**Background**

Owners of lawns up to 1,000 m² want the grass kept short without mowing it and without digging in a boundary wire. We sell garden machines through dealers and need a wire-free robotic lawn mower for them. It lives outdoors all season, is hosed down by its owner, and works unattended where children and pets may come near.

**Goals**

- Cut the whole 1,000 m² at least every second day, mowing by daylight, in lanes at least 160 mm wide.
- Run 1.5 hours on a charge.
- Cutting height set from the controls, from 25 mm or lower to 50 mm or higher.
- Climb a 40% slope.
- Notice when it touches an obstacle or is lifted. An obvious stop control on top; blades at rest within 2 s.
- Carried in one hand. The owner can change the battery with a screwdriver.

**Constraints**

- 30,000 a year.
- At most 620 mm long, 460 mm wide and 280 mm high; at most 9 kg with battery.
- Water protection IPX5 for everything electrical.
- Safety to IEC 60335-2-107.
- It uses our existing dock, which gives 29.4 V at 2 A through two contacts 20 mm apart, 105 mm above the ground, met nose first.
- Factory cost at most €350, for a shop price near €1,200.
- We are an ordinary maker of garden machines: an assembly hall, a toolroom, and plastics and metal departments. Regional suppliers offer casting, machining, sheet and wire work, forging, powder metal, rubber, extrusions, motors and circuit boards.

## Design

**What the lawn asks of the wheels and the pack**

I start with the slope. At the 9 kg limit the mower weighs 88 N. On 40% the pull back is 88 × 0.37 = 33 N, and rolling in grass adds about 8 N. With wheels of 102 mm radius over the lugs, each of two driven wheels needs 41 × 0.102 / 2 = 2.1 N m. A 42 mm brushless gearmotor with a 150:1 planetary gear gives 2.5 N m rated and 4.5 peak at 34 rpm, which is 0.36 m/s.

At that speed a 180 mm cut, overlapped to 160 mm, covers 3.5 m² a minute. Allowing for turns, I get about 270 m² in 90 minutes, so the lawn takes four charges. The dock's 29.4 V fits seven lithium cells. At 2.5 Ah they hold 25.2 × 2.5 = 63 Wh, which lasts 1.5 h at a mean of 42 W.

**Where everything sits**

Two driven wheels at the rear and two free casters in front steer by wheel speed alone. Four driven wheels would climb better, but two more gearmotors add 1.25 kg and eat the cost aim. The disc turns between the axles, 170 mm ahead of the rear one, where the body covers it on all sides.

The gearmotors lie in line with the axle, one from each side, with the pack between their ends. The pack's bay is 83 mm wide and the brakes behind the motors end 46 mm from the centre line, so the row just closes. A second pack beside the first would add 80 mm to the 413 mm width and break the 460 mm limit. Behind the first it would lengthen the tail, and ahead of it the blades need the room. One pack it is.

**Keeping water out of a machine full of moving parts**

Battery, boards and motors go into one sealed chassis, a tub and a deck that meet on a flat rim 140 mm above the ground. A sponge gasket 3 mm thick is squeezed to 2 mm in its groove, and the thirteen rim screws stand outside it. Both halves are glass-filled PP with 3 mm walls. At 30,000 a year injection moulding pays for its tools and gives bosses, lead combs and seats for nothing. Sheet metal would need brackets for each of these, and would screen the antennas.

Navigation is by satellite with corrections over 4G. Cameras would need clean windows on a machine that throws wet grass. The satellite antenna looks up through the deck and a plastic lid.

The shell floats over the chassis on four steel ball posts in rubber bellows, and is itself the bumper. Contact strips round the edge would need wires out through the sealed wall. Instead a magnet on a peg under the shell moves over a three-axis Hall sensor inside the nose. The peg's socket ends the float at 8 mm each way. The same sensor tells when the nose is lifted or the shell is off; a gyro and tilt sensor tell a lift by the handle.

**The cutting unit and its lift**

A rigid bar would hit a stone with its whole mass. I use four small steel blades that swing on a disc. Each weighs 4.2 g with its centre 69 mm out, so at 2,850 rpm it pulls 0.0042 × 0.069 × 298² = 26 N on its screw. A 45 W motor drives the disc directly; a belt would be one more thing to seal and replace.

The motor hangs in a cup that rises and falls 40 mm, closed to the tub by a rubber bellows. Tilting the whole chassis would need no bellows, but it changes the shell's ground clearance and spoils the docking height. The cup slides on two 8 mm rods. The left one guides it on two bushes, and the right one runs in a slot that only stops it turning, so an error in the rods' pitch can't jam it.

An M6 × 1 screw lifts it. The small gearmotor's 300 rpm through 17 and 43 teeth gives 119 rpm, or 2 mm/s. Its 0.05 N m becomes 0.126 N m at the screw, which at a friction of 0.2 in thread and thrust face lifts about 70 N. I rate the lift at 50 N, and at 90 N for the motor's peak. The nut stands 45 mm from the guiding rod and the bushes' centres are 22.5 mm apart, so bush friction takes at most 2 × 0.15 × 45 / 22.5 = 0.6 of the rated 50 N. The remaining 20 N must lift a unit of under 10 N and bend the bellows, whose stiffness is to be tested. The thread's 3.4° lead angle holds the height without power.

A PP guard covers the disc. Its sides come down 4 mm below the blades and stand at least 12 mm outside their tips. Its front edge stays 3 mm above them, so that standing grass gets in. Its rear is open. The battery box behind ends 52 mm above the ground, so for lower cuts the guard needs a rear skirt.

**Wheels and casters**

Each wheel overhangs a ball bearing in a glass-filled nylon housing by 23 mm, so the gearbox doesn't carry the wheel alone. The gearbox can't be opened to support its shaft, so I press the bearing into the bare housing first. The shaft then slides through with retaining compound on its seat. A sintered steel hub takes the torque from the shaft's flats to a hexagon in the PP wheel. Motors and housings are the same on both sides.

For hard knocks I take ten times the static load, about 100 N on a caster. The cost aim decides the caster's form. A cast fork needs a die and machining, and its two legs collect grass. A bent 8 mm stainless rod beside the wheel needs no die, only bending, drilling and tapping, and one shape serves both sides. A level knock at axle height acts 66 mm below the lower bush: 100 × 66 / 50.3 mm³ = 131 MPa, under the steel's 205 MPa. The upright's pin holes lie across the direction of travel, on the neutral axis of that bending. In a side knock they don't: the lower one gives 100 × 62 / 23.6 mm³ = 263 MPa, so the upright must be thicker.

**Stopping it and getting in**

The red STOP paddle also latches the console lid. The first part of its stroke stops the mower, and at 8.3° it frees the lid, so nobody reaches the keypad of a running machine. Paddle, lid and safety key each carry a magnet over a sensor under the deck, so none of them needs a switch through the wall. A stop drops relays that brake the motors through their own windings, even with no supply.

Shorted windings slow a wheel but can't hold it: on a steep slope the stopped mower would creep, and a child may be below it. So each wheel motor has a spring brake behind it that only current keeps open. On 40% the 33 N pull each wheel with 33 × 0.102 / 2 = 1.7 N m, which is 0.011 N m at the motor; the brake holds 0.03 N m. With a friction of 0.35 on both faces of a disc, 14 mm out, that takes a spring of 3 N, and the coil must be shown to fit in the 12 mm of length.

**Leads, assembly and service**

The power board lies over the battery bay and the logic board hangs under the deck. One folded 34-core ribbon links them, so the deck lifts before it is unplugged. The blade motor's lead has a loop for the 40 mm of travel, and the pack's lead has one so that the pack comes out first. Slotted ribs hold the leads along the walls. Two gold-plated bronze leaves in the nose meet the dock, 20 mm apart.

The tub is filled first: drives from the sides, charging block from below, then bellows, rods, cup, bridge, lead screw and power board from above, and casters from below. The finished deck closes it. Handle, battery, wheels, guard and disc follow from outside, and the shell snaps on last. Four screws open the battery hatch.

**Check against the brief**

- Size: met, 560 × 413 × 252 mm of 620 × 460 × 280. Mass: 8.3 kg of 9 reckoned, to be confirmed by weighing with populated boards.
- Lane width: met, 180 mm cut for 160. Height: 20 to 60 mm drawn for 25 to 50, open until the bellows' stiffness is known.
- Lawn every second day: to be tested. It takes about 11 h with charging, if each charge lasts 1.5 h.
- 1.5 h on a charge: to be tested. It holds only at a mean of 42 W, including what keeps the wheel brakes open; thick grass at the blade motor's full 45 W shortens it. A higher mean calls for cells above 2.5 Ah.
- 40% slope: torque met, 2.1 of 2.5 N m. Grip is to be tested: it needs 38 N from wheels that carry about 62 N, a coefficient of 0.6 on wet turf.
- Touch and lift sensing: to be tested.
- Stop control on top: met, the red paddle, up to 252 mm. Blades at rest within 2 s: to be tested; I estimate 0.9 s.
- IPX5 and IEC 60335-2-107: to be tested. The blade motor's shaft is sealed only by its bearing, which a hose jet can pass, so it needs a shaft seal.
- Outdoors all season: open, the PP needs UV-stabilised grades.
- Dock: contact height and spacing met, 20 mm apart in windows 94 to 118 mm high; docking is to be tested. One-hand carrying: met, by a grip 100 mm wide, fixed to the tub by four screws, of which the two in its feet take most of the 81 N. Battery change by screwdriver: met, four screws.
- 30,000 a year: the processes suit it, but tool cycles and assembly time must be worked out.
- €350: not costed; a priced parts list must settle it. The single caster rod, the shared drive parts and the rolled lead screw serve it.

The braked tyres must be tested on wet turf, nose down too, where they carry less. If they slip, driving or braked, they need deeper lugs.

I accept one weak spot: changing a wheel motor costs its bearing too. The tub's ribs and bosses meet its walls in sharp corners, which costs strength in a hard knock; their roots must be rounded before release.

design.py (build123d, millimetres) builds the pieces and their assembly, and ends with product, the parts list, where each made piece names the folder of its shop programs. Its other words: bodies: what moves as one, the first standing still; joins: how the copies of a body hold; joints: a tree, each at 0 in the pose drawn; stops: copies that meet at the end of a range; couples: gears, screws, belts and cables; rolls: how it runs on the floor; springs: their two ends; cables: drawn only; order: each copy with the way it comes from, and how far; show: about six seconds of the product at work; along: threaded on before the wire is fixed; yearly: how many are made in a year; spec: the ratings, loads, sizes and flows of such a product; drives: what moves each axis; tools: tool points with their payload. Part 1 of 4:

FILE: design.py
"""Wire-free robotic lawn mower, 1000 m2 class: a sealed chassis, a cutting unit that rises and falls under it, and a floating shell.

The nose points to -y, +x is the mower's left, the origin lies on the ground under the rear axle.
"""

import math
from bisect import bisect
from functools import cache
from itertools import accumulate

from build123d import *


def polar(radius, degrees, centre=(0, 0)):
    return centre[0] + radius * math.cos(math.radians(degrees)), centre[1] + radius * math.sin(math.radians(degrees))


def circle_of(radius, count, start=0, centre=(0, 0)):
    return [polar(radius, start + 360 * k / count, centre) for k in range(count)]


LEAD_IN = 0.5  # the chamfer at the mouth of a seat and on what enters it
PILOT = {2.9: 2.3, 3.5: 2.8, 4.2: 3.35}  # cored holes for thread-forming screws
CLEAR = {3: 3.4, 3.5: 4, 4: 4.6, 4.2: 4.8}  # and those that screws pass

# ---- Shell, top cover, console ring, rear panel ----
SHELL_WALL, COVER_WALL, COVER_GAP = 3, 2.5, 2
DECK_DEPTH = COVER_WALL + COVER_GAP  # the shell's deck lies this far under the cover's face
# The crown that cover and ring lie on: y, height on the centre line, half width
CROWN = [(-440, 141, 186), (-414, 159, 188), (-360, 191, 192), (-303, 213, 195), (-200, 236, 195), (-100, 248, 194), (0, 253, 196), (60, 254, 194),
    (100, 251, 192), (128, 242, 190), (150, 229, 188)]
CROWN_DROP, CROWN_FULL, CROWN_SIDE = 130, 5, 2.2  # its section: depth, and fullness of top and side
# Edge of the top cover: nose to cheek tip, then cheek tip to tail
COVER_NOSE = [(0, -415, 158), (61, -414, 157), (122, -408, 151), (166, -388, 136), (186, -347, 118), (194, -304, 107)]
COVER_SIDE = [(191, -296, 138), (184, -274, 164), (176, -228, 186), (170, -150, 206), (164, -62, 223), (159, 17, 233), (148, 75, 237), (113, 109, 240),
    (56, 122, 242), (0, 125, 243)]
COVER_FOCUS = (0, -170, 0)  # the cover's edge faces lean toward this point, square to the skin
# Skirt, from the nose to the wheel arch: x, y at its lower edge
SKIRT = [(0, -428), (80, -426), (148, -412), (190, -372), (206, -303), (203, -220), (195, -150), (191, -118)]
SKIRT_Z, SKIRT_KNEE_Z, SHOULDER_SLOPE = 39, 76, 40
SKIRT_STEPS = [(-380, 45), (-425, 52)]  # the lower edge steps up at these y, to these z
NOSE_NOTCH_HALF = 83
SHOULDER_BLEND, ARCH_BLEND = 10, 6  # where the skirt runs into the side field and into the wheel arch
# Nose band under the cover's front edge: x, y at the skirt's knee, height of its shoulder
NOSE_BAND = [(0, -422, 153), (78, -420, 151), (128, -412, 145), (165, -394, 133), (188, -360, 118), (197, -328, 109), (199, -303, 104)]
NOSE_DRAFT = 2.5
# Side fields and the neck under the cover: x, y at the height of the shoulder
FLANK = [(0, -410), (70, -409), (122, -402), (158, -384), (177, -352), (182, -300), (175, -225), (167, -145), (162, -60), (157, 15), (146, 72), (113, 107),
    (58, 120), (0, 123)]
FLANK_Z, FLANK_DRAFT = 97, 2
# Outer edge of the wheel arch and tail band: x, y, z, rise of its blend into the side field, its width
ARCH = [(201, -133, 25, 14, 50), (199, -127, 100, 14, 50), (197, -113, 151, 14, 50), (195, -85, 190, 11, 50), (193, -45, 213, 5, 50), (190, 1, 223, 2, 48),
    (182, 52, 224, 3, 45), (163, 93, 225, 3, 41), (133, 120, 226, 3, 39), (68, 128, 226, 4, 39), (0, 130, 226, 4, 39)]
ARCH_ROUND = 9
ARCH_MOUTH = [(-114, SKIRT_Z), (-110, 104), (-97, 154), (-58, 193), (0, 207), (48, 201), (88, 192)]  # y, z of the wheel opening
SLOT_Z, SLOT_H, SLOT_TOP_W, SLOT_BOTTOM_W, SLOT_DEEP = 116, 38, 104, 86, 16  # the charging slot's throat
SHELF_Z, SHELF_Y, SHELF_HALF = 80, -406, 112
SKIRT_RIBS, SKIRT_RIB, DECK_RIBS = 31, 1.8, [(40, -386, -302), (92, -384, -296)]  # ribs under the nose: x, from y, to y
# Console ring: x, y of its outer edge; width to its inner edge; depth of its funnel
RING = [(0, -303, 31, 15), (56, -299, 34, 17), (108, -272, 41, 20), (134, -200, 45, 23), (140, -105, 46, 25), (137, -15, 45, 25), (116, 58, 40, 25),
    (64, 89, 33, 25), (0, 97, 31, 25)]
RING_BAND, RING_WALL, RING_SEAM = 14, 2.5, 0.5
CUP_D, CUP_HOLE = 9, 3.9  # the deck's cups take the bosses of cover and ring
COVER_SCREWS = [(112, -372, 163), (146, -252, 192), (112, 88, 226)]  # x, y, z of the boss's foot
RING_SCREWS = [(128, -205, 211), (127, 14, 231)]
COVER_TABS = [(168, -318, 140, 2.4, 14), (72, -394, 158, 14, 2.4)]  # tongues under the cover's cheeks and nose: x, y, z of the tip; size along x and y
# Rear panel: its left half in plan, and how far it stands behind that at each height; its top goes inside the tail band
PANEL = [(137, 40), (131, 122), (0, 135.5, 1000)]
PANEL_LEVELS = [(48, 2.5, 24), (94, 3, 24), (99, 0, 30), (186, 0, 30), (192, -2, 30), (222, -4, 30)]  # z, behind, radius of its corners
PANEL_WALL, PANEL_Z, PANEL_WING_Y, PANEL_GROOVE = 2.5, 53, 72, (248, 28, 132, 4)  # groove: width, height, z, depth
PANEL_SCREWS, PANEL_EAR_Z, PANEL_EAR_T = [(76, 104), (124, 78)], 218, 3  # through a shelf at each corner
PANEL_DRAFT = 0.6  # the shelf thickens toward the rear, and has its sizes at the inner screws
PANEL_GUSSETS = ((68, 84), 24)  # under the shelf, beside its inner screw: x, and depth at the wall
PANEL_BUFFER = (30, 2.2, 60)  # two shelves that land on the handle when the mower backs into something: width, thickness, z
PANEL_EDGE = [(PANEL_WING_Y, PANEL_Z - 1, 8), (140, PANEL_Z + 0.5), (140, PANEL_EAR_Z - 0.7), (PANEL_WING_Y, PANEL_EAR_Z)]
MOUNTS = [(66, -328, 185), (142, -112, 210)]  # x, y and underside of the shell's seats for its rubber mounts
MOUNT_HOLE, MOUNT_POCKET, MOUNT_DROP = 16.5, 23.5, 23  # the post's ball lies MOUNT_DROP under the seat
MOUNT_SOCKET, MOUNT_THROAT, MOUNT_BUTTON = (19, 7), 6.8, 4  # socket: outside, and length under the ball's middle; the button's height
POST_D, POST_BALL, POST_LONG, POST_SUNK = 6, 10, 23, 13
POST_FOOT = [(0, -POST_LONG), (POST_D / 2 - 0.5, -POST_LONG), (POST_D / 2, 0.8 - POST_LONG)]
PEG_Y, PEG_D, PEG_Z, FLOAT = -326, 12, 160, 8  # the peg that carries the shell's magnet and ends its float
PEG_MAGNET_Z, PEG_GUSSETS = PEG_Z + 1, (174, 36)  # gussets: foot and reach
PEG_DRAIN = (3.5, 315)  # a slot drains the peg's socket toward the nose: width, and the way it faces
SPRUE_AT, SPRUE_HOLE = (0, -308), 6  # where the shell's sprue is drilled out

# ---- Chassis ----
WALL, TUB_DRAFT = 3, 2
RIM = [(80, -345, 18), (88, -96, 20), (124, -42, 22), (124, 42, 22), (90, 78, 22)]  # left half of the joint between tub and deck
RIM_Z, FLANGE_W, FLANGE_T = 140, 8, 4.5
OUTRIGGER_EYE, OUTRIGGER_RIBS = (134, -308), [(78, -332), (79, -310), (80, -288), (80.5, -266)]  # where the ribs meet the tub
FLOOR_RIBS = [((-78, y), (78, y)) for y in (-232, -248)] + [((x, -212), (x, -84)) for x in (62, -62)]
RIM_SCREWS = [(52, -357), (104, -337), (97, -205), (116, -76), (115, 69), (0, 90), (74, 90)]
LUG_GUSSETS = {0: 270, 2: 0, 3: -34, 4: 43, 5: 90}  # the lugs that have a pair of gussets, and the way their wall faces
GASKET_T, GASKET_W, GASKET_GROOVE, GASKET_LAND = 3, 3.8, (5.8, 2), 1.2  # sponge, squeezed by a third; groove: width, depth; land: the wall inside it
TRAY_Z, BOX_Z, BOX_CHAMFER, BOX_FRONT = 104, 52, 14, (108, -66, 20)
KEEL, KEEL_Z, KEEL_DRAFT = [(49, -342.4, 16), (49, -296, 20), (74, -260, 16)], 80, 22
BAY_Y, BAY_SIZE, BATTERY = 9, 83, (80, 80, 40)
HATCH, HATCH_T, HATCH_SCREWS = (118, 102, 14), 3, [(52, -29), (52, 47)]
HATCH_DIMPLE, SCREW_RECESS = (-52, -15), (8.4, 1)  # the recess round each head in hatch and charging block: diameter, depth
HATCH_RIB, HATCH_RIB_PITCH = (2.2, 6), 32  # ribs that stiffen the hatch and carry the pack: thickness, height
BATTERY_Z = BOX_Z + HATCH_T + HATCH_RIB[1]
BATTERY_TOP = BATTERY_Z + BATTERY[2]
BAY_ROOF_Z, BAY_LEAD, BATTERY_PAD = BATTERY_TOP + 2, (22, -18), (40, 24, 3, 4)
BATTERY_PLUG, PLUG_SUNK = (13, 5.4, 11), 5
COMB_Y, TUB_COMB_Z, DECK_COMB_Z = (-232, -150), 124, 170  # slotted ribs that hold the leads
CHARGER_SLOTS, BLADE_SLOT, NOSE_SLOT = [(71, 2), (75, 2)], (-72, 4), (-69, 4)  # x, width
ROOF = [(100, 192), (-200, 192, 150), (-256, 185, 16), (-288, 150, 12), (-400, 150)]  # y, z of the deck's roof
ROOF_Z, NOSE_ROOF_Z = ROOF[0][1], ROOF[-1][1]
HANDLE_HALF, HANDLE_Y, HANDLE_Z, HANDLE_BAR, HANDLE_HOLES, HANDLE_PITCH = 60, 100, 54, (14, 13), 8, 15
HANDLE_ROUND, FINGER_RECESS = (1.5, 4), (100, 63, 110)  # the grip's lower and upper edges; the recess in the tub's tail: width, y, top
HANDLE_FEET, HANDLE_FOOT_T = [(56, 71)], 3  # the screws under the tub that take its pull
CHARGER_HALF, CHARGER_Y, CHARGER_TOP, CHARGER_WINDOWS = 33, (-364, -297), 124, [(13, 106)]
CHARGER_SCREWS, CHARGER_DRAINS, CHARGER_CELLS = [(26, -322)], [(26, -313), (26, -331)], (5, 8, -339)  # cells in its sole: count, pitch, y
CONTACT_AT, CONTACT_STAGGER = (10, -307), 10  # the right contact is screwed through its second hole, this far ahead
CONTACT_SCREWS = [CONTACT_AT, (-CONTACT_AT[0], CONTACT_AT[1] - CONTACT_STAGGER)]
CONTACT_W, CONTACT_T, CONTACT_BEND, CONTACT_HOLE, CONTACT_TAIL, CONTACT_SLIT = 14, 0.5, 2, 3.4, 7.5, (1.2, 24)
CONTACT_SPACER = (3.2, 5, 0.3)  # carries the screw's pull through the tub's floor: bore, outside, and how far it stands proud of the plastic
CONTACT_Y, CONTACT_LEG, CONTACT_TIP, CONTACT_LEAN = -356, 30, 9, 40
CHARGER_SOLE = KEEL_Z - WALL - CONTACT_T
RAIN_PINS, VENT_AT = [(67, -160), (67, -148)], (-92, 8)
SMALL_WASHER = 0.5  # under each ring terminal and each magnet's screw
O_CORD, O_GROOVE = 1.5, (2.2, 1.15)  # all O-rings; groove: width, depth
HOUSING_RING, MOTOR_RING, TERMINAL_RING, VENT_RING = 46, 38, 8, 9  # their bores

# ---- Wheel drives; sizes along the axle count from the centre line ----
AXLE_Z, TYRE_R, RIM_R, WHEEL_X = 102, 98, 93.5, (155, 188)
LUGS, LUG, SPOKES = 16, (7, 19), 12  # lugs in each of two rows, their width and length; spokes under the cover
DISH_R, FAN_R, FAN_RIBS, DISH_DEEP = 78, 66, 72, 9
RIM_BORE, RIM_BEAD, BEAD_RAMP = RIM_R - 2.5, (0.9, 9), 40  # the bead that holds the cover: height, and depth under the rim's edge
COVER_HOOKS, COVER_HOOK, COVER_CATCH = 4, (20, 2, 14), 0.75  # hook: width, thickness, length
COVER_NOTCH, CAP_NOTCH = (8, 2), (3, 0.7)  # for a screwdriver to lever off wheel cover and caster cap: width, depth
TONGUE, TONGUE_PANEL = [(23, -36, 17), (54, 96)], [(14, -14, 7), (27, 78, 9)]
HOUSING, HOUSING_X, HOUSING_T, HOUSING_SCREWS = (68, 59, 8), 142, 4, (26, 19)
GEARBOX_D, GEARBOX_L, DRIVE_MOTOR_L, GEARBOX_PCD, GEARBOX_PILOT = 42, 46, 50, 35, 25
WHEEL_BRAKE_L = 12  # the rear of the motor's length is a spring brake that holds without current
SHAFT_D, SHAFT_SEAT, SHAFT_FLATS, HUB_X, STUD_L, BEARING_D = 12, 10, 8, (161, 174), 13, 21
JOURNAL_D = SHAFT_D - 0.03  # the shaft is 12 f7 and slides through the bearing 6801, so that no press force goes through the gearbox
STUD_X, WHEEL_WASHER = HUB_X[1] - 0.5, (8.4, 24, 2)  # the seat ends inside the hub, so that the nut clamps the hub
WHEEL_HEX, WHEEL_FLANGE, WHEEL_GRIP = 19, (30, 2), 0.1  # the steel hub: across flats, flange, and interference in the wheel
MOTOR_LEAD = (13, 7, 3)  # the lead leaves the motor's end through a grommet: height over the axis, diameter, length
BEARING_X, SEAL_X = HOUSING_X + HOUSING_T, HOUSING_X + HOUSING_T + 5.5

# ---- Casters ----
SWIVEL_AT, TRAIL, CASTER_R, CASTER_HALF = (109, -310), 28, 48, 21
ROD_D, ROD_BEND, ROD_KNEE_Z, ROD_SIDE, ROD_TOP_Z, ROD_TAP = 8, 10, 96, 32, 148, (4, 11, 13)
SWIVEL_Z, CASTER_HUB_X = 114, (-15, 10)
CASTER_RIM_R, CASTER_TREAD, CASTER_GROOVES, CASTER_SCREW_R, CASTER_CAP_D = 43, 17, 16, 27, 25
CAP_BEAD, CAP_BEAD_Z, CAP_RAMP = 0.5, 15, 30  # the bead that holds the cap lies midway down the recess, where its wall can stretch
CAP_BARB_Z = CAP_BEAD_Z - CAP_BEAD / math.tan(math.radians(CAP_RAMP))
CASTER_SPIGOT, CASTER_SCREW_Z = (6.6, 1.5), 4.5  # the bosses of one half enter those of the other
BUSH_D, BUSH_L, BUSH_FLANGE, WASHER_T, PIN_D = 10, 7.5, (15, 1), 1.6, 2.5
PIN_OFF = BUSH_FLANGE[1] + WASHER_T + PIN_D / 2  # from a bush's seat to the pin behind its washer
END_PLAY = 0.4

# ---- Cutting unit; heights count from the blades ----
DISC_Y, CUT_Z, CUT_RANGE = -170, 40, (20, 60)
CUTTING_D, BLADES, BLADE_R, BLADE = 180, 4, 55, (43, 18, 0.8)
BLADE_HOLE, BLADE_BEVEL, BLADE_LAND, BLADE_SHOULDER, BLADE_SOCKET, BLADE_RELIEF = 6.3, 20, 0.1, (6, 1.2), (3, 2), (3.1, 2.3)
BLADE_INSERT, LEAD_NUT = (5.6, 8.1), (8, 12.7)  # melt-in inserts M4 and M6: their makers' hole, and length
BLADE_REACH = math.sqrt((CUTTING_D / 2) ** 2 - (BLADE[1] / 2) ** 2) - BLADE_R
DISC_R, DISC_DISH, DISC_T, DISC_LIP, HUB_SCREW_R = 64, 9, 3, 9, 14
HUB_D, HUB_FLANGE, HUB_BOSS, HUB_SPIGOT = 38, 8, (18, 4), (14, 3)
HUB_Z = DISC_DISH + DISC_T
SPINDLE_D, SPINDLE_KEY = 8, 2
GUARD = [(40, -91, 48), (62, -69, 24), (92, -60, 10), (108, 0, 130), (93, 88, 4), (52, 78, 60)]  # left half, about the disc's axis
GUARD_Z, GUARD_EDGE_Z, GUARD_WALL, GUARD_RIBS, GUARD_NECK, GUARD_DRAFT = 17, 3, 2.5, 8, 3.5, 10
GUARD_SKIRT_Z, GUARD_SKIRT_Y = -4, (-56, -46)  # its sides come down past the blades, behind a ramp between these y
GUARD_UNDER = [(-200, -60), (200, -60), (200, GUARD_SKIRT_Z), (GUARD_SKIRT_Y[1], GUARD_SKIRT_Z), (GUARD_SKIRT_Y[0], GUARD_EDGE_Z), (-200, GUARD_EDGE_Z)]
CUP_Z, CUP_BORE, CUP_TOP = 32, 44, 109
BLADE_MOTOR_D, BLADE_MOTOR_L, BLADE_MOTOR_PILOT, MOTOR_SCREWS = 42, 58, 20, circle_of(15.5, 6)  # every second screw holds the guard
WELL_R, WELL_Z, WELL_SCREWS, BELLOWS_FOLDS = 37, 120, circle_of(47, 4, 0)[::2] + [polar(47, 270)], 4
COLLAR_T, COLLAR_GAP, COLLAR_H, BELLOWS_LIP = 2.4, 1.9, (4, 5), 1.2  # the bellows' collars are squeezed radially, below and above
CUP_R = CUP_BORE / 2 + 2.5
GUIDES, GUIDE_D, GUIDE_L, GUIDE_Z, SLEEVE_Z = [(42, -131)], 8, 90, 97, (88.5, 118.5)
GUIDE_BUSH_Z = (SLEEVE_Z[0] + BUSH_FLANGE[1], SLEEVE_Z[1] - BUSH_FLANGE[1])  # the left sleeve guides, on a bush at each end
GUIDE_SLOT = (GUIDE_D + 2, GUIDE_D + 0.2, 3)  # the right one only keeps the cup from turning, and takes up the error in the rods' pitch
LEAD_Y, LEAD_D, LEAD_PITCH, LEAD_L, LEAD_PLAIN, LEAD_HEAD = -116, 6, 1, 72, 12, (8, 4)
BRIDGE_Z, BRIDGE_LEGS, BRIDGE_FOOT_Z, BRIDGE_FOOT_HOLE = 179, [(36, -98)], 138, 4.3
BRIDGE_SOCKET = GUIDE_D + 0.1  # the left rod locates the bridge
BRIDGE_SLOT = (GUIDE_D + 1.6, BRIDGE_SOCKET, 3)  # the right one only clocks it, in a slot that takes up the error in the rods' pitch
GEAR_MODULE, GEAR_TEETH, PINION_TEETH, GEAR_FACE = 1, 43, 17, 6
LIFT_MOTOR_Y, LIFT_MOTOR_D, LIFT_MOTOR_L, LIFT_MOTOR_SCREW = LEAD_Y + GEAR_MODULE * (GEAR_TEETH + PINION_TEETH) / 2, 25, 56, 8.5
GEAR_Z, PINION_FLANGE = BRIDGE_Z + WALL + 5, (10, 2)  # the flange runs under the gear, which so keeps the pinion on: radius, drop

# ---- Console ----
TOWER, TOWER_LEVELS = [(54, -226, 30), (54, 36, 16)], (208, 224, 210)  # heights at the hinge, the keypad and the paddle
TOWER_STEPS, LUG_FOOT_Z = ((-138, -118), (-17, -13)), 183  # y of the ramps between them
CAP, CAP_TOP, CAP_WALL, CAP_SPLIT_Y = [(57, -250, 42), (65, -125, 600), (55, 42, 16)], [(60, 247), (-150, 241, 500), (-270, 216)], 2.5, -12
LID_HINGE, LID_OPEN, LID_PIN, LID_NOSE, LID_LUG_X = (-236, 203), 45, (4, 50), (-12, -2), (15, 19.3)
LATCH_X, LATCH_W, LATCH_Z, LATCH_REACH, LATCH_RAMP = 32, 4, 242, 4, 20  # the paddle lets go at 8.3 degrees of its stroke
CAP_BEVEL, PIN_GRIP = 5.5, 0.03  # the bevel round lid and paddle; the interference of their pins in the deck's reamed lugs
COVER_LAND_Y = -414.3  # a narrow land along the top cover's nose takes its gate
LID_EDGE = [(-260, 207), (CAP_SPLIT_Y - 0.1, 228)]  # y, z of its lower edge
LID_FEET = [(48.5, -24)]  # land on the deck when the lid is leaned on
STOP_PIVOT, STOP_PRESS, STOP_PIN, STOP_LUG_X, STOP_LUG_T, STOP_TOP_Z = (-2, 221), 11, (3, 12), 47.2, 4.8, 252
STOP_EDGE = [(CAP_SPLIT_Y + 0.3, LATCH_Z + 1.6), (CAP_SPLIT_Y + 0.6, 228), (-8, 227), (-7, 216, 4.4), (3, 216, 4.4), (5, 227, 3), (50, 227)]  # y, z, round its ears
STOP_SPRING_AT, STOP_SPRING, STOP_FEET, STOP_TOES = (0, 20), (0.7, 8, 26), [(26, 26)], [(16, -8)]  # spring: wire, outside, fitted
STOP_MAGNET_AT, STOP_MAGNET_Z, STOP_MAGNET_T, MAGNET_POST = (13, 26), 219, 5, 6  # a ring magnet is screwed under a post, north pole down
SPRING_WIRE, SPRING_R, SPRING_PITCH, SPRING_TURNS, SPRING_LEGS, SPRING_RISE = 1.4, 3.5, 1.5, 12, (9.5, 28.5), 40  # the lid's torsion spring
SPRING_NOTCH = (2.5, 2.5)  # in its seat on the deck, for the short leg, so that it can't wander along the pin: width, depth
KEYPAD, KEYPAD_Y, KEYPAD_STUDS, KEY_AT, KEY_D, KEY_DEEP, KEY_COLLAR = (90, 50, 2), -47, [(24, -17), (24, 17)], (32, -96), 14, 14.5, 22
LID_MAGNET_AT, LID_MAGNET_Z = (-KEY_AT[0], KEY_AT[1]), 213.5  # the shut lid's magnet dips into a well like the key's
KEYPAD_GASKET, KEY_MAGNET_Z = (80, 48, 4, 1.5), 3  # gasket: width, length, band, thickness
KEYS, LIGHTS = [(31, 15), (6.5, 6)], [(31, 7), (11.5, -11), (0, -11)]  # left half of the keypad

# ---- Ring terminals M3, and the ring magnets in key, shell, lid and paddle ----
RING_TERMINAL_HOLE = 3.2  # hole in the ring
RING_TERMINAL_B = 5.7  # ring's outer diameter
RING_TERMINAL_T = 0.75  # ring thickness
RING_TERMINAL_F = 5  # from the stud's axis to the sleeve
RING_TERMINAL_H = 10  # sleeve length
RING_TERMINAL_BARREL = 3.3  # barrel's outer diameter; its bore is BARREL - 2 T
RING_TERMINAL_BARRELL = 4.8  # barrel length
RING_TERMINAL_SLEEVE = 4.3  # sleeve diameter before crimping
RING_MAGNET_OD = 10  # outside diameter
RING_MAGNET_ID = 4  # hole
RING_MAGNET_T = 3  # thickness
RING_MAGNET_CH = 0.2  # edge rounding

# ---- Boards: width, length, middle y, z of the face on the bosses, screws (x, y) ----
BOARD_T, BOARD_CORNER, BOARD_HOLE = 1.6, 4, 3.2
POWER_BOARD = (150, 104, 4, 127, [(36, -28), (36, 44)])
LOGIC_BOARD = (86, 136, -38, 204, [(37, -72), (37, 14)])
NOSE_BOARD = (96, 34, -314, 142, [(26, -303)])
ANTENNA, ANTENNA_Y, ANTENNA_Z, ANTENNA_SCREW_X = (72, 56, 1), -184, 196, 30
AERIAL, AERIAL_Y, AERIAL_Z, AERIAL_SCREW_X = (100, 20, 0.8), 54, 180, 45  # the 4G antenna hangs under the tail of the roof, clear of all metal

# Where each lead plugs in: x, y
POWER_PLUGS = {"battery": (22, -39), "charger": (46, -39), "left": (66, 14), "right": (-66, 14), "blade": (-52, -40), "lift": (-14, -40), "link": (0, 47)}
LOGIC_PLUGS = {"link": (0, 4), "nose": (-37, -50), "keypad": (37, -33), "rain": (37, -56), "antenna": (28, -76), "aerial": (-13, -43)}
NOSE_PLUG, KEYPAD_TAIL, CABLE_BEND = (-36, -314), 14, 16.5


# ---- Helpers: curves, lofts and moulded features ----
def tan(degrees):
    return math.tan(math.radians(degrees))


def both(places):
    """Each place, and its twin on the other side."""
    return [(side * p[0], *p[1:]) for p in places for side in ((1, -1) if p[0] else (1,))]


def mirrored(rows):
    """Rows that start on the centre line, continued over to the other side."""
    return [(-r[0], *r[1:]) for r in rows[:0:-1]] + list(rows)


def faired(rows, count, closed=False):
    """count rows at even steps on a cubic spline through the given ones; the first three figures of a row set the step."""
    rows, skip = ([*rows[-4:], *rows, *rows[:5]], 4) if closed else (rows, 0)
    run = [0, *accumulate(math.dist(a[:3], b[:3]) for a, b in zip(rows, rows[1:]))]
    steps = [b - a for a, b in zip(run, run[1:])]
    bends = [[0] * len(rows[0]) for _ in rows]
    for _ in range(30):
        for k in range(1, len(rows) - 1):
            a, b = steps[k - 1], steps[k]
            bends[k] = [(6 * ((w - v) / b - (v - u) / a) - a * p - b * q) / (2 * (a + b)) for u, v, w, p, q in zip(*rows[k - 1 : k + 2], bends[k - 1], bends[k + 1])]
    out = []
    for i in range(count):
        s = run[skip] + (run[-1 - skip] - run[skip]) * i / (count if closed else count - 1)
        k = min(bisect(run, s), len(steps)) - 1
        t = (s - run[k]) / steps[k]
        out.append(tuple(u + (v - u) * t - steps[k] ** 2 * t * (1 - t) * ((2 - t) * p + (1 + t) * q) / 6
            for u, v, p, q in zip(rows[k], rows[k + 1], bends[k], bends[k + 1])))
    return out


def looped(rows, count):
    """A half outline from centre line to centre line, faired into a closed one that runs anticlockwise."""
    return faired([*rows, *((-r[0], *r[1:]) for r in rows[-2:0:-1])], count, closed=True)


def inward(path, closed=False):
    """Unit vectors in plan that point to the left of a path."""
    n = len(path)
    ends = [(path[k - 1], path[(k + 1) % n]) if closed or 0 < k < n - 1 else path[max(k - 1, 0) :][:2] for k in range(n)]
    return [Vector(a[1] - b[1], b[0] - a[0]).normalized() for a, b in ends]


def rounded(corners, plane=Plane.XY, inset=0):
    """For corners (u, v) or (u, v, radius) that run anticlockwise, moved in by inset: where each rounding starts, peaks and ends."""
    points, arcs = [Vector(c[0], c[1]) for c in corners], []
    for k, corner in enumerate(corners):
        a, b = (points[k - 1] - points[k]).normalized(), (points[(k + 1) % len(points)] - points[k]).normalized()
        half, way = math.acos(a.dot(b)) / 2, math.copysign(1, b.cross(a).Z)
        middle = (a + b).normalized()
        tip = points[k] + middle * (way * inset / math.sin(half))
        radius = max(corner[2] - way * inset, 0.5) if corner[2:] else 0
        arc = (tip + a * (radius / math.tan(half)), tip + middle * (radius / math.sin(half) - radius), tip + b * (radius / math.tan(half))) if radius else (tip,)
        arcs.append([plane.origin + plane.x_dir * p.X + plane.y_dir * p.Y for p in arc])
    return arcs


def outline(corners, plane=Plane.XY, inset=0):
    """The closed wire through such corners."""
    arcs, edges = rounded(corners, plane, inset), []
    for arc, following in zip(arcs, arcs[1:] + arcs[:1]):
        edges += [Edge.make_three_point_arc(*arc)] if arc[1:] else []
        edges.append(Edge.make_line(arc[-1], following[0]))
    return Wire(edges)


def railed(sections, closed=False):
    """A sweep through sections of rounded corners: each corner runs along a spline, and faces span from one to the next."""
    steps = list(range(len(sections) + closed))
    rails = [[Edge.make_spline(list(line), periodic=closed, parameters=steps) for line in zip(*corner)] for corner in zip(*sections)]
    faces = []
    for corner, following in zip(rails, rails[1:] + rails[:1]):
        faces += Shell.make_loft([Wire([rail]) for rail in corner]).faces() if corner[1:] else []
        faces.append(Face.make_surface_from_curves(corner[-1], following[0]))
    if not closed:
        for end in (sections[0], sections[-1]):
            points = [p for corner in end for p in corner]
            rim = [edge for face in faces for edge in face.edges() if all(min((Vector(v) - p).length for p in points) < 1e-3 for v in edge.vertices())]
            faces.append(Face(Wire(rim)))
    return Solid(Shell(faces)).fix()


def whole(half):
    """Corners of the left half, front to rear, completed by those of the right."""
    return [*half, *((-c[0], *c[1:]) for c in half[::-1] if c[0])]


def oblong(width, length, radius=0, at=(0, 0)):
    """Corners of a rectangle."""
    return [(at[0] + i * width / 2, at[1] + j * length / 2, *([radius] if radius else [])) for i, j in ((1, -1), (1, 1), (-1, 1), (-1, -1))]


def tapered(corners, start, end, draft=1, inset=0, plane=Plane.XY):
    """Two sketches of one outline, at start and end along the plane's normal; the second is smaller by the draft."""
    return [Face(outline(corners, plane.offset(at), inset + abs(at - start) * tan(draft))) for at in (start, end)]


def drafted(corners, start, end, draft=1, inset=0, plane=Plane.XY):
    """The prism between such sketches, as a tool body."""
    ends = tapered(corners, start, end, draft, inset, plane)
    return Solid.make_loft([face.outer_wire() for face in ends], ruled=True) if draft else Solid.extrude(ends[0], plane.z_dir * (end - start))


def peg(at, start, end, d, draft=1, plane=Plane.XY):
    """A boss, or the pin that cores a hole: d across at start, thinner by the draft toward end."""
    foot = Plane(plane.from_local_coords((at[0], at[1], start)), z_dir=plane.z_dir * math.copysign(1, end - start))
    length = abs(end - start)
    return Solid.make_cone(d / 2, d / 2 - length * tan(draft), length, foot) if draft else Solid.make_cylinder(d / 2, length, foot)


def socket(at, mouth, end, d, draft=0):
    """The pin that cores a seat, with a lead-in at its mouth."""
    return peg(at, mouth, end, d, draft) + peg(at, mouth, mouth + math.copysign(1.2 * LEAD_IN, end - mouth), d + 2 * LEAD_IN, 45)


def rib(a, b, start, end, thick, draft=0.6, plane=Plane.XY):
    """A rib from a to b in plan, thick at start and thinner toward end."""
    side = Vector(a[1] - b[1], b[0] - a[0]).normalized() * (thick / 2)
    return drafted([(p[0] + way * side.X, p[1] + way * side.Y) for p, way in ((a, -1), (b, -1), (b, 1), (a, 1))], start, end, draft, plane=plane)


def fin(at, way, corners, thick, draft=0.6):
    """An upright rib with the outline corners (along way from at, z), thick at its top and thinner below."""
    top, side = max(z for _, z in corners), way.cross(Vector(0, 0, 1))
    return Solid.make_loft([Wire.make_polygon([Vector(at[0], at[1], z) + way * a + side * (hand * (thick / 2 - (top - z) * tan(draft))) for a, z in corners])
        for hand in (1, -1)], ruled=True)


def profile(corners):
    """A sketch to revolve about z, from corners (r, z) or (r, z, radius)."""
    return Face(outline(corners, Plane.XZ))


def turned(corners):
    return Solid.revolve(profile(corners), 360, Axis.Z)


def o_groove(bore, face, into):
    """The groove for an O-ring of that bore, in the face at z."""
    wide, deep = O_GROOVE
    return profile(oblong(wide, deep, at=((bore + O_CORD) / 2, face + into * deep / 2)))


def across(corners, inset=0):
    """A side outline (y, z), drawn out to both sides."""
    return drafted(corners, -300, 300, 0, inset, Plane.YZ)


def eased(solid, radius, end):
    """A prism with the edge of its top (-1) or bottom (0) rounded."""
    return solid.fillet(radius, solid.faces().sort_by(Axis.Z)[end].edges())


def crowned(prism, top, size, bevel=False):
    """A prism under a curved top, with the edge between them rounded or bevelled."""
    body = (prism & top).solid()
    edges = [e for f in body.faces() if f.normal_at().Z > 0.3 for e in f.edges()]
    rim = [e for e in edges if edges.count(e) == 1]
    return body.chamfer(size, None, rim) if bevel else body.fillet(size, rim)


def hoop(corners, start, end, outer, inner, draft=1):
    """A flat ring between two insets of an outline."""
    return drafted(corners, start, end, draft, outer) - drafted(corners, start, end, -draft, inner)


def sideways(side):
    """The plane whose normal points to that side; its axes are y and z."""
    return Plane((0, 0, 0), x_dir=(0, side, 0), z_dir=(side, 0, 0))


def swung(point, centre, degrees):
    """A point (y, z) turned about a centre, from +y toward +z."""
    return polar(math.dist(point, centre), degrees + math.degrees(math.atan2(point[1] - centre[1], point[0] - centre[0])), centre)


# ---- The skin ----
@cache
def crown_rows():
    return faired(CROWN, 300)


def crown_row(y, depth=0):
    """Height and half width of the crown at y, depth under its face."""
    rows = crown_rows()
    k = min(max(bisect(rows, (y,)), 1), len(rows) - 1)
    (y0, z0, w0), (y1, z1, w1) = rows[k - 1], rows[k]
    t = (y - y0) / (y1 - y0)
    return z0 + (z1 - z0) * t - depth * math.hypot(1, (z1 - z0) / (y1 - y0)), w0 + (w1 - w0) * t - depth


def crown_z(x, y, depth=0):
    top, half = crown_row(y, depth)
    return top - (CROWN_DROP - depth) * (1 - max(1 - abs(x / half) ** CROWN_FULL, 0) ** (1 / CROWN_SIDE))


@cache
def crown(depth):
    """All that lies depth or more under the crown."""
    shares = [0, 0.2, 0.4, 0.56, 0.69, 0.8, 0.88, 0.935, 0.97, 0.99, 0.998]
    sections = []
    for y, *_ in faired(CROWN, 21):
        top, half = crown_row(y, depth)
        points = [Vector(s * half, y, crown_z(s * half, y, depth)) for s in [-s for s in shares[:0:-1]] + shares]
        feet = [Vector(side * (half + 4), y, top - 250) for side in (1, -1)]
        sections.append(Wire([Edge.make_spline(points, parameters=list(range(len(points)))), *Wire.make_polygon([points[-1], *feet, points[0]], close=False).edges()]))
    return Solid.make_loft(sections)


def plan_loft(rows, base_z, z0, z1, draft, inset=0):
    """A closed outline at base_z, drawn up and down with its draft."""
    path = looped(rows, 64)
    rings = [[Vector(p[0], p[1], z) + way * (inset + (z - base_z) * tan(draft)) for p, way in zip(path, inward(path, True))] for z in (z0, z1)]
    return Solid.make_loft([Wire([Edge.make_spline(r, periodic=True, parameters=list(range(len(r) + 1)))]) for r in rings], ruled=True)


def band(path, section, lean=0):
    """A loft along an open path in plan; section(row) gives its corners (inward, z, radius). Its ends lean in by lean."""
    sections = []
    for k, (row, way) in enumerate(zip(path, inward(path))):
        normal = way.cross(Vector(0, 0, 1))
        tip = tan(lean) * (2 * k / (len(path) - 1) - 1) ** 9
        plane = Plane(Vector(row[0], row[1], 0) + normal * (tip * SKIRT_KNEE_Z), x_dir=way, z_dir=normal + Vector(0, 0, tip))
        sections.append(rounded(section(row), plane))
    return railed(sections)


def skirt_body(wall=0):
    """The skirt and its sloping shoulder, wall under their face."""
    path = faired(mirrored([*SKIRT[:-1], (SKIRT[-1][0], SKIRT[-1][1] + wall)]), 41)
    foot, reach = SKIRT_Z - 10 - wall, 38 + wall
    knee = (2 + wall, SKIRT_KNEE_Z - wall * tan((90 - SHOULDER_SLOPE) / 2))
    return band(path, lambda row: [(wall - 0.5, foot), (reach, foot), (reach, knee[1] + (reach - knee[0]) * tan(SHOULDER_SLOPE)), (*knee, 14 - wall)])


def nose_body(wall=0):
    """The band round the nose, which ends in the steps under the cover's cheeks."""
    x, y, z = NOSE_BAND[-1]
    path = faired(mirrored([*NOSE_BAND[:-1], (x, y - wall, z)]), 37)
    foot, reach = SKIRT_KNEE_Z - 8 - wall, 26 + wall
    return band(path, lambda row: [(wall, foot), (reach, foot), (reach, row[2] + 3 - wall),
        (wall + (row[2] - foot) * tan(NOSE_DRAFT), row[2] - wall, 7 - wall)], lean=4)


def arch_body(wall=0):
    """Both wheel arches and the band that links them round the tail."""
    foot = (*ARCH[0][:2], ARCH[0][2] - wall, *ARCH[0][3:])
    half = [foot, *ARCH[1:]]
    path = faired(half + [(-r[0], *r[1:]) for r in half[-2::-1]], 61)
    sections = []
    for k, (x, y, z, rise, width) in enumerate(path):
        ahead = (Vector(path[min(k + 1, len(path) - 1)][:3]) - Vector(path[max(k - 1, 0)][:3])).normalized()
        out = Vector(0, min(y, 0), z - min(z, AXLE_Z) + 1) if y < 0 and z > AXLE_Z else Vector(0, -1, 0) if y < 0 else Vector(0, 0, 1)
        out = (out - ahead * out.dot(ahead)).normalized()
        way = out.cross(ahead)
        lean = tan(4) * max(out.Z, 0)
        deep, reach = 42 + wall, width + wall
        corners = [(wall - lean * deep, -deep), (reach, -deep), (reach, 2.2 * rise - 1.2 * wall), (0.6 * width + 0.2 * wall, 0.3 * rise - wall, 14 + wall),
            (wall, -wall, ARCH_ROUND - wall)]
        sections.append(rounded(corners, Plane((x, y, z), x_dir=way, z_dir=way.cross(out))))
    return railed(sections)


def flank_body(wall=0):
    """The side fields, the neck and the deck under the cover."""
    return (plan_loft(FLANK, FLANK_Z, SKIRT_KNEE_Z - 4 - 18 * wall, 270, FLANK_DRAFT, wall) & crown(DECK_DEPTH + wall)).solid()


def blended_skirt(body, radius, within):
    """The skirt joined to another body, with a fillet along those of their seams whose middles are within."""
    skirt = skirt_body()
    joined = (skirt + body).solid()
    return joined.fillet(radius, [edge for edge in joined.edges() if within(edge @ 0.5) and all(s.shell().distance_to(edge @ 0.5) < 1e-3 for s in (skirt, body))])


def under_shell(lift=0):
    """What lies under the shell's lower edge and in its wheel openings."""
    (y1, z1), (y2, z2) = SKIRT_STEPS
    mouth = [Vector(-300, y - lift * (z < 170), z + lift) for y, z in ARCH_MOUTH]
    rest = [(250, ARCH_MOUTH[-1][1]), (250, -60), (-500, -60), (-500, z1), (y1 - 8, z1), (y1, SKIRT_Z)]
    rim = Wire([Edge.make_spline(mouth, tangents=[(0, 0.05, 1), (0, 1, 0)]),
        *Wire.make_polygon([mouth[-1], *(Vector(-300, y, z + lift) for y, z in rest), mouth[0]], close=False).edges()])
    notch = drafted(whole([(NOSE_NOTCH_HALF + 14, z1 - 7 + lift), (NOSE_NOTCH_HALF, z2 + lift)]), -y2 - 25, 500, 0, plane=Plane.XZ)
    return [Solid.extrude(Face(rim), (600, 0, 0)), notch]


def slot_corners():
    return whole([(SLOT_BOTTOM_W / 2, SLOT_Z - SLOT_H / 2, 13), (SLOT_TOP_W / 2, SLOT_Z + SLOT_H / 2, 9)])


def slot_funnel(wall=0, ahead=4):
    """The charging slot: a flared mouth and a short throat, from ahead of the nose band's face."""
    face = Plane((0, NOSE_BAND[0][1] - (SKIRT_KNEE_Z - 8) * tan(NOSE_DRAFT), 0), x_dir=(1, 0, 0), z_dir=(0, -1, tan(NOSE_DRAFT)))
    rows = [(ahead, -5 - 0.6 * ahead), (-7, -0.8), (-SLOT_DEEP - (0 if wall else 1), 0.6)]
    return Solid.make_loft([outline(slot_corners(), face.offset(at), inset - wall) for at, inset in rows], ruled=True)


def ring_path():
    return looped([(x, y, 0, width, deep) for x, y, width, deep in RING], 56)


def ring_loft(section):
    """A closed loft round the console; section(top, width, deep) gives corners (inward, z), where top(inward) is the crown's height."""
    path = ring_path()
    sections = []
    for (x, y, _, width, deep), way in zip(path, inward(path, True)):
        top = lambda a: crown_z(x + way.X * a, y + way.Y * a)
        sections.append(rounded(section(top, width, deep), Plane((x, y, 0), x_dir=way, z_dir=way.cross(Vector(0, 0, 1)))))
    return railed(sections, closed=True)


def ring_body():
    def section(top, width, deep):
        brow, lip = top(RING_BAND), top(0) - deep
        drop = RING_WALL * math.hypot(1, (brow - lip) / (width - RING_BAND))
        return [(0, top(0) - RING_WALL), (RING_BAND - 1, brow - RING_WALL, 3), (width, lip - drop), (width - 0.1, lip), (RING_BAND, brow, 5), (0.1, top(0))]

    return ring_loft(section)


def ring_opening(inset):
    """The console opening, inset from the ring's outer edge."""
    return plan_loft([row[:2] for row in RING], 235, 170, 280, -1, inset)


def cover_edge():
    """A cone from the focus through the top cover's edge."""
    focus = Vector(COVER_FOCUS)
    runs = [faired(run, 41) for run in (mirrored(COVER_NOSE), mirrored([*COVER_SIDE[::-1], COVER_NOSE[-1]])[::-1])]
    rays = [[Vector(p) - focus for p in run] for run in runs]
    return Solid.make_loft([Wire([Edge.make_spline([focus + r * ((z - focus.Z) / r.Z) for r in run], parameters=list(range(len(run)))) for run in rays])
        for z in (70, 270)], ruled=True)


def skirt_ribs():
    path = faired(mirrored(SKIRT), SKIRT_RIBS + 4)
    for k, (at, way) in list(enumerate(zip(path, inward(path))))[2:-2]:
        foot = 2 + max([SKIRT_Z, *(z for y, z in SKIRT_STEPS if at[1] < y + 4)])
        long = at[1] > NOSE_BAND[-1][1] + 12 and abs(k - len(path) // 2) % 2
        head = [(17, 86), (15, 84.5)] if long else [(9.4, 80), (8, 79)]
        yield fin(at, way, [(2, foot), (4.6, foot), *head, (4.6, 74), (3, 68)], SKIRT_RIB)


def deck_ribs():
    for x, start, end in both(DECK_RIBS):
        run = [start + (end - start) * k / 4 for k in range(5)]
        edges = [[(y, crown_z(x, y, DECK_DEPTH + depth)) for y in run] for depth in (SHELL_WALL + 6, SHELL_WALL / 2)]
        yield fin((x, 0), Vector(0, 1), [*edges[0][1:-1], *edges[1][::-1]], 2.4)


def peg_gussets():
    foot, reach = PEG_GUSSETS
    for way in circle_of(1, 4, 45):
        end = crown_z(*polar(reach, math.degrees(math.atan2(way[1], way[0])), (0, PEG_Y)), DECK_DEPTH + SHELL_WALL + 2)
        yield fin((0, PEG_Y), Vector(way), [(4.8, foot), (7, foot), (reach, end), (reach + 0.5, 230), (4.8, 230)], 3.2)


def panel_shelf(y):
    """Underside and top of the rear panel's shelf at y."""
    grown = (y - PANEL_SCREWS[0][1]) * tan(PANEL_DRAFT)
    return PANEL_EAR_Z - PANEL_EAR_T - grown, PANEL_EAR_Z + grown


def nose_shelf():
    """The shelf that stiffens the nose under the slot."""
    path = [(x, y + 2.2) for x, y, _ in faired(mirrored(NOSE_BAND), 41) if abs(x) < SHELF_HALF]
    slab = drafted([*path, (path[-1][0] - 3, SHELF_Y), (path[0][0] + 3, SHELF_Y)], SHELF_Z + 3, SHELF_Z, 1)
    return slab & across([(-440, SHELF_Z - 1), (SHELF_Y + 1, SHELF_Z - 1), (SHELF_Y + 1, SHELF_Z + 2), (-440, SHELF_Z + 3.2)])


def tabs(play, start, end, draft):
    """Prisms round the top cover's tongues, from start to end over their tips."""
    return [drafted(oblong(wide + 2 * play, long + 2 * play, at=(x, y)), z + start, z + end, draft) for x, y, z, wide, long in both(COVER_TABS)]

@cache
def make_shell():
    end_x, end_y = SKIRT[-1]
    arches = blended_skirt(arch_body(), ARCH_BLEND, lambda p: p.Z > SKIRT_Z and p.Y < end_y - 5 and abs(p.X) > end_x - 20)
    cups = [(*place, CUP_D, CUP_HOLE) for place in both(COVER_SCREWS + RING_SCREWS)]
    cups += [(x, y, z + SHELL_WALL, MOUNT_POCKET, MOUNT_HOLE) for x, y, z in both(MOUNTS)]
    with BuildPart() as hanging:  # cups and bosses under the deck
        add([peg((x, y), z - SHELL_WALL, z + 30, d + 4.6, -1.5) for x, y, z, d, _ in cups])
        add([peg(at, panel_shelf(at[1])[1], 260, 6.8, -0.6) for at in both(PANEL_SCREWS)])
        add(peg((0, PEG_Y), PEG_Z, 230, PEG_D, -1))
        add(list(peg_gussets()))
        add(crown(DECK_DEPTH + SHELL_WALL / 2), mode=Mode.INTERSECT)
    with BuildPart() as shell:
        add(blended_skirt(flank_body(), SHOULDER_BLEND, lambda p: p.Z > SKIRT_KNEE_Z and p.Y < end_y - 5))
        add(nose_body())
        add(arches.split(Plane.XZ.offset(2 * ARCH_BLEND - ARCH[0][1]), Keep.BOTTOM))
        for body in (flank_body, nose_body, skirt_body, arch_body):
            add(body(SHELL_WALL), mode=Mode.SUBTRACT)
        add(under_shell(), mode=Mode.SUBTRACT)
        add([*hanging.solids(), *skirt_ribs(), *deck_ribs(), slot_funnel(2.5, -2)])
        add(nose_shelf())
        add([ring_opening(RING_BAND), slot_funnel()], mode=Mode.SUBTRACT)
        add([peg((x, y), z, z + 30, d, -1.5) for x, y, z, d, _ in cups], mode=Mode.SUBTRACT)
        holes = [peg((x, y), z - SHELL_WALL - 1, z + 1, hole, 0) for x, y, z, _, hole in cups]
        holes += [peg(at, panel_shelf(at[1])[1], crown_z(*at, DECK_DEPTH + 2.4), PILOT[3.5] + 0.1, 0.6) for at in both(PANEL_SCREWS)]
        holes += [peg(SPRUE_AT, crown_z(*SPRUE_AT), crown_z(*SPRUE_AT) - 12, SPRUE_HOLE, 0)]
        holes += tabs(0.3, 0, 40, -1)
        add(holes, mode=Mode.SUBTRACT)
        at = (0, PEG_Y)
        add([peg(at, PEG_Z, PEG_MAGNET_Z, RING_MAGNET_OD + 0.3, 5), peg(at, PEG_MAGNET_Z, PEG_MAGNET_Z + 8, PILOT[2.9] + 0.1, 0.6),
            peg(at, PEG_MAGNET_Z + 10.5, 220, 7, -1)], mode=Mode.SUBTRACT)
    return shell.part


def hung_bosses(places):
    """Screw bosses that hang from the crown."""
    return (crown(COVER_WALL / 2) & Compound([peg((x, y), z, z + 40, 7, -1) for x, y, z in both(places)])).solids()


def boss_holes(places):
    return [peg((x, y), z, crown_z(x, y, COVER_WALL + 1.5), PILOT[3.5], 0.6) for x, y, z in both(places)]


@cache
def make_top_cover():
    tongues = Compound(tabs(-0.3, 0, 45, -0.6))
    with BuildPart() as cover:
        add(crown(0))
        add(cover_edge(), mode=Mode.INTERSECT)
        add([crown(COVER_WALL), ring_opening(-RING_SEAM)], mode=Mode.SUBTRACT)
        add([*hung_bosses(COVER_SCREWS), *(crown(COVER_WALL / 2) & tongues).solids()])
        add(boss_holes(COVER_SCREWS), mode=Mode.SUBTRACT)
        split(bisect_by=Plane.XZ.offset(-COVER_LAND_Y), keep=Keep.BOTTOM)
    return cover.part


@cache
def make_console_ring():
    with BuildPart() as ring:
        add(ring_body())
        add(hung_bosses(RING_SCREWS))
        add(boss_holes(RING_SCREWS), mode=Mode.SUBTRACT)
    return ring.part


def panel_body(inset=0):
    wing, corner, middle = PANEL
    return Solid.make_loft([outline(whole([wing, (*corner, radius), middle]), Plane((0, back, z)), inset) for z, back, radius in PANEL_LEVELS], ruled=True)


@cache
def make_rear_panel():
    width, height, groove_z, deep = PANEL_GROOVE
    groove = lambda wall: drafted(oblong(width + 2 * wall, height + 2 * wall, 10 + wall, (0, groove_z)), -135, -88, 6, plane=Plane.XZ)
    with BuildPart() as panel:
        add(panel_body())
        add(groove(0) - panel_body(deep), mode=Mode.SUBTRACT)
        add(panel_body(PANEL_WALL) - (groove(PANEL_WALL) - panel_body(deep + PANEL_WALL)), mode=Mode.SUBTRACT)
        add(across(PANEL_EDGE), mode=Mode.INTERSECT)
        wide, thick, z = PANEL_BUFFER
        start = HANDLE_Y + HANDLE_BAR[0] / 2 + FLOAT + 0.5
        add([drafted(oblong(wide, thick, at=at), -start, -135, -0.6, plane=Plane.XZ) & panel_body(1) for at in both([(HANDLE_HALF, z)])])
        (ear_x, ear_y), (wing_x, wing_y) = PANEL_SCREWS
        under, front = PANEL_EAR_Z - PANEL_EAR_T, PANEL_WING_Y + 0.5
        taper = across([(y, panel_shelf(y)[k]) for y, k in ((front, 0), (140, 0), (140, 1), (front, 1))])
        shelf = [(ear_x - 11, ear_y - 6, 3), (wing_x - 22, ear_y - 6, 10), (wing_x - 8, front, 3), (140, front), (140, 140), (ear_x - 14, 140)]
        for side in (1, -1):  # shelves that tie the wings to the back, with slots under the shell's bosses
            add(drafted([(side * c[0], *c[1:]) for c in shelf][::side], PANEL_EAR_Z + 1, under - 1, 0) & taper & panel_body(1))
            for x in PANEL_GUSSETS[0]:
                ends = [(1.8, 1.5, ear_y - 5), (2.4, PANEL_GUSSETS[1] + 3, 128)]
                add(Solid.make_loft([outline(oblong(w, h, at=(side * x, under + 1 - h / 2)), Plane.XZ.offset(-y)) for w, h, y in ends], ruled=True) & panel_body(1))
        add([drafted([(x - 2.1, y - 7), (x + 2.1, y - 7), (x + 1.95, y + 2, 1.8), (x - 1.95, y + 2, 1.8)], PANEL_EAR_Z + 1, under - 1, 0)
            for x, y in both(PANEL_SCREWS)], mode=Mode.SUBTRACT)
    return panel.part


def make_shell_mount():
    """A rubber bellows: its neck is buttoned into the shell, its socket grips a post's ball."""
    neck, ball, top, end = MOUNT_HOLE / 2, POST_BALL / 2, SHELL_WALL + MOUNT_BUTTON, -MOUNT_DROP - MOUNT_SOCKET[1]
    folds = [(11, 0), (11, -2.5), (8.2, -5.5), (11, -9), (8.2, -12.5), (10.5, -15.5), (MOUNT_SOCKET[0] / 2, -19), (MOUNT_SOCKET[0] / 2, end)]
    with BuildPart() as mount:
        with BuildSketch(Plane.XZ):
            Polygon((6, top), (6, -5.5), (8.6, -9), (6, -12.5), (7.6, -15.2), (6, -16.5), (0, -16.5), (0, end), *folds[::-1], (neck, 0), (neck, SHELL_WALL),
                (11, SHELL_WALL), (11, SHELL_WALL + 1.5), (neck, top), align=None)
        revolve(axis=Axis.Z)
        with Locations((0, 0, -MOUNT_DROP)):
            Sphere(ball, mode=Mode.SUBTRACT)
        add([peg((0, 0), end, -MOUNT_DROP, MOUNT_THROAT, 0), peg((0, 0), end, end + 2.5, 2 * ball - 0.6, 33)], mode=Mode.SUBTRACT)
    return mount.part


def make_shell_post():
    """Its origin is the middle of the ball; the knurled foot is pressed into the deck."""
    with BuildPart() as post:
        Sphere(POST_BALL / 2)
        revolve(profile([*POST_FOOT, (POST_D / 2, 0), (0, 0)]), Axis.Z)
    return post.part


# ---- The chassis ----
def screw_hole(at, mouth, end, d, plane=Plane.XY):
    """The cored hole for a thread-forming screw."""
    return peg(at, mouth, end, PILOT[d] + 0.1, 0.6, plane)


@cache
def tub_body(wall=0):
    """Tray, battery box and keel, wall under their outside."""
    box, knee = whole([BOX_FRONT, *RIM[2:]]), BOX_Z + BOX_CHAMFER + wall * tan(22.5)
    tray = eased(drafted(whole(RIM), RIM_Z, TRAY_Z + wall, TUB_DRAFT, wall), 11 - wall, 0)
    keel = eased(drafted(whole(KEEL), TRAY_Z + 4, KEEL_Z + wall, KEEL_DRAFT, 1.08 * wall - 1), 4.5 - wall, 0)
    bilge = drafted(box, knee, BOX_Z + wall, 45, wall + (RIM_Z - knee) * tan(TUB_DRAFT))
    wide, y, top = FINGER_RECESS
    recess = eased(drafted(oblong(wide, 40, 6, (0, y + 20)), BOX_Z - 1, top + wall, TUB_DRAFT, -wall), 3 + wall, -1)
    return tray.fuse(drafted(box, RIM_Z, knee, TUB_DRAFT, wall), bilge, keel, drafted(whole(KEEL), TRAY_Z + 4, TRAY_Z + 18, -1, 1.08 * wall - 1)) - recess


def flange(start, end):
    """The flange round the rim, with its screw lugs and the casters' outriggers."""
    (x, y), tip = SWIVEL_AT, OUTRIGGER_EYE
    arms = [[(side * 84, y - 40), (side * (tip[0] + 8), tip[1] - 6, 8), (side * (tip[0] + 8), tip[1] + 6, 8), (side * 86, y + 50)][::side] for side in (1, -1)]
    lugs = [peg(at, start, end, 16, TUB_DRAFT) for at in both(RIM_SCREWS)]
    return [drafted(whole(RIM), start, end, TUB_DRAFT, -FLANGE_W), *(drafted(arm, start, end, TUB_DRAFT) for arm in arms), *lugs]


def bay_corners(grow=0):
    return oblong(BAY_SIZE + 2 * grow, BAY_SIZE + 2 * grow, 6 + grow, (0, BAY_Y))


def hatch_corners(grow=0):
    return oblong(HATCH[0] + 2 * grow, HATCH[1] + 2 * grow, HATCH[2] + grow, (0, BAY_Y))


def housing_screws():
    return [(i * HOUSING_SCREWS[0], j * HOUSING_SCREWS[1]) for i in (1, -1) for j in (1, -1)]


def comb(body, y, z, root, slots):
    """A rib off the wall of tub or deck, with a slot that grips each lead at z."""
    side, way = math.copysign(1, slots[0][0]), math.copysign(1, z - root)
    blank = rib((slots[0][0] - side * 4.5, y), (side * RIM[1][0], y), z + way * 4, root, 2, -0.6) & body
    return blank.cut(*(drafted(oblong(wide, 6, at=(x, y)), z - way * wide / 2, z + way * 4, -0.6) for x, wide in slots))
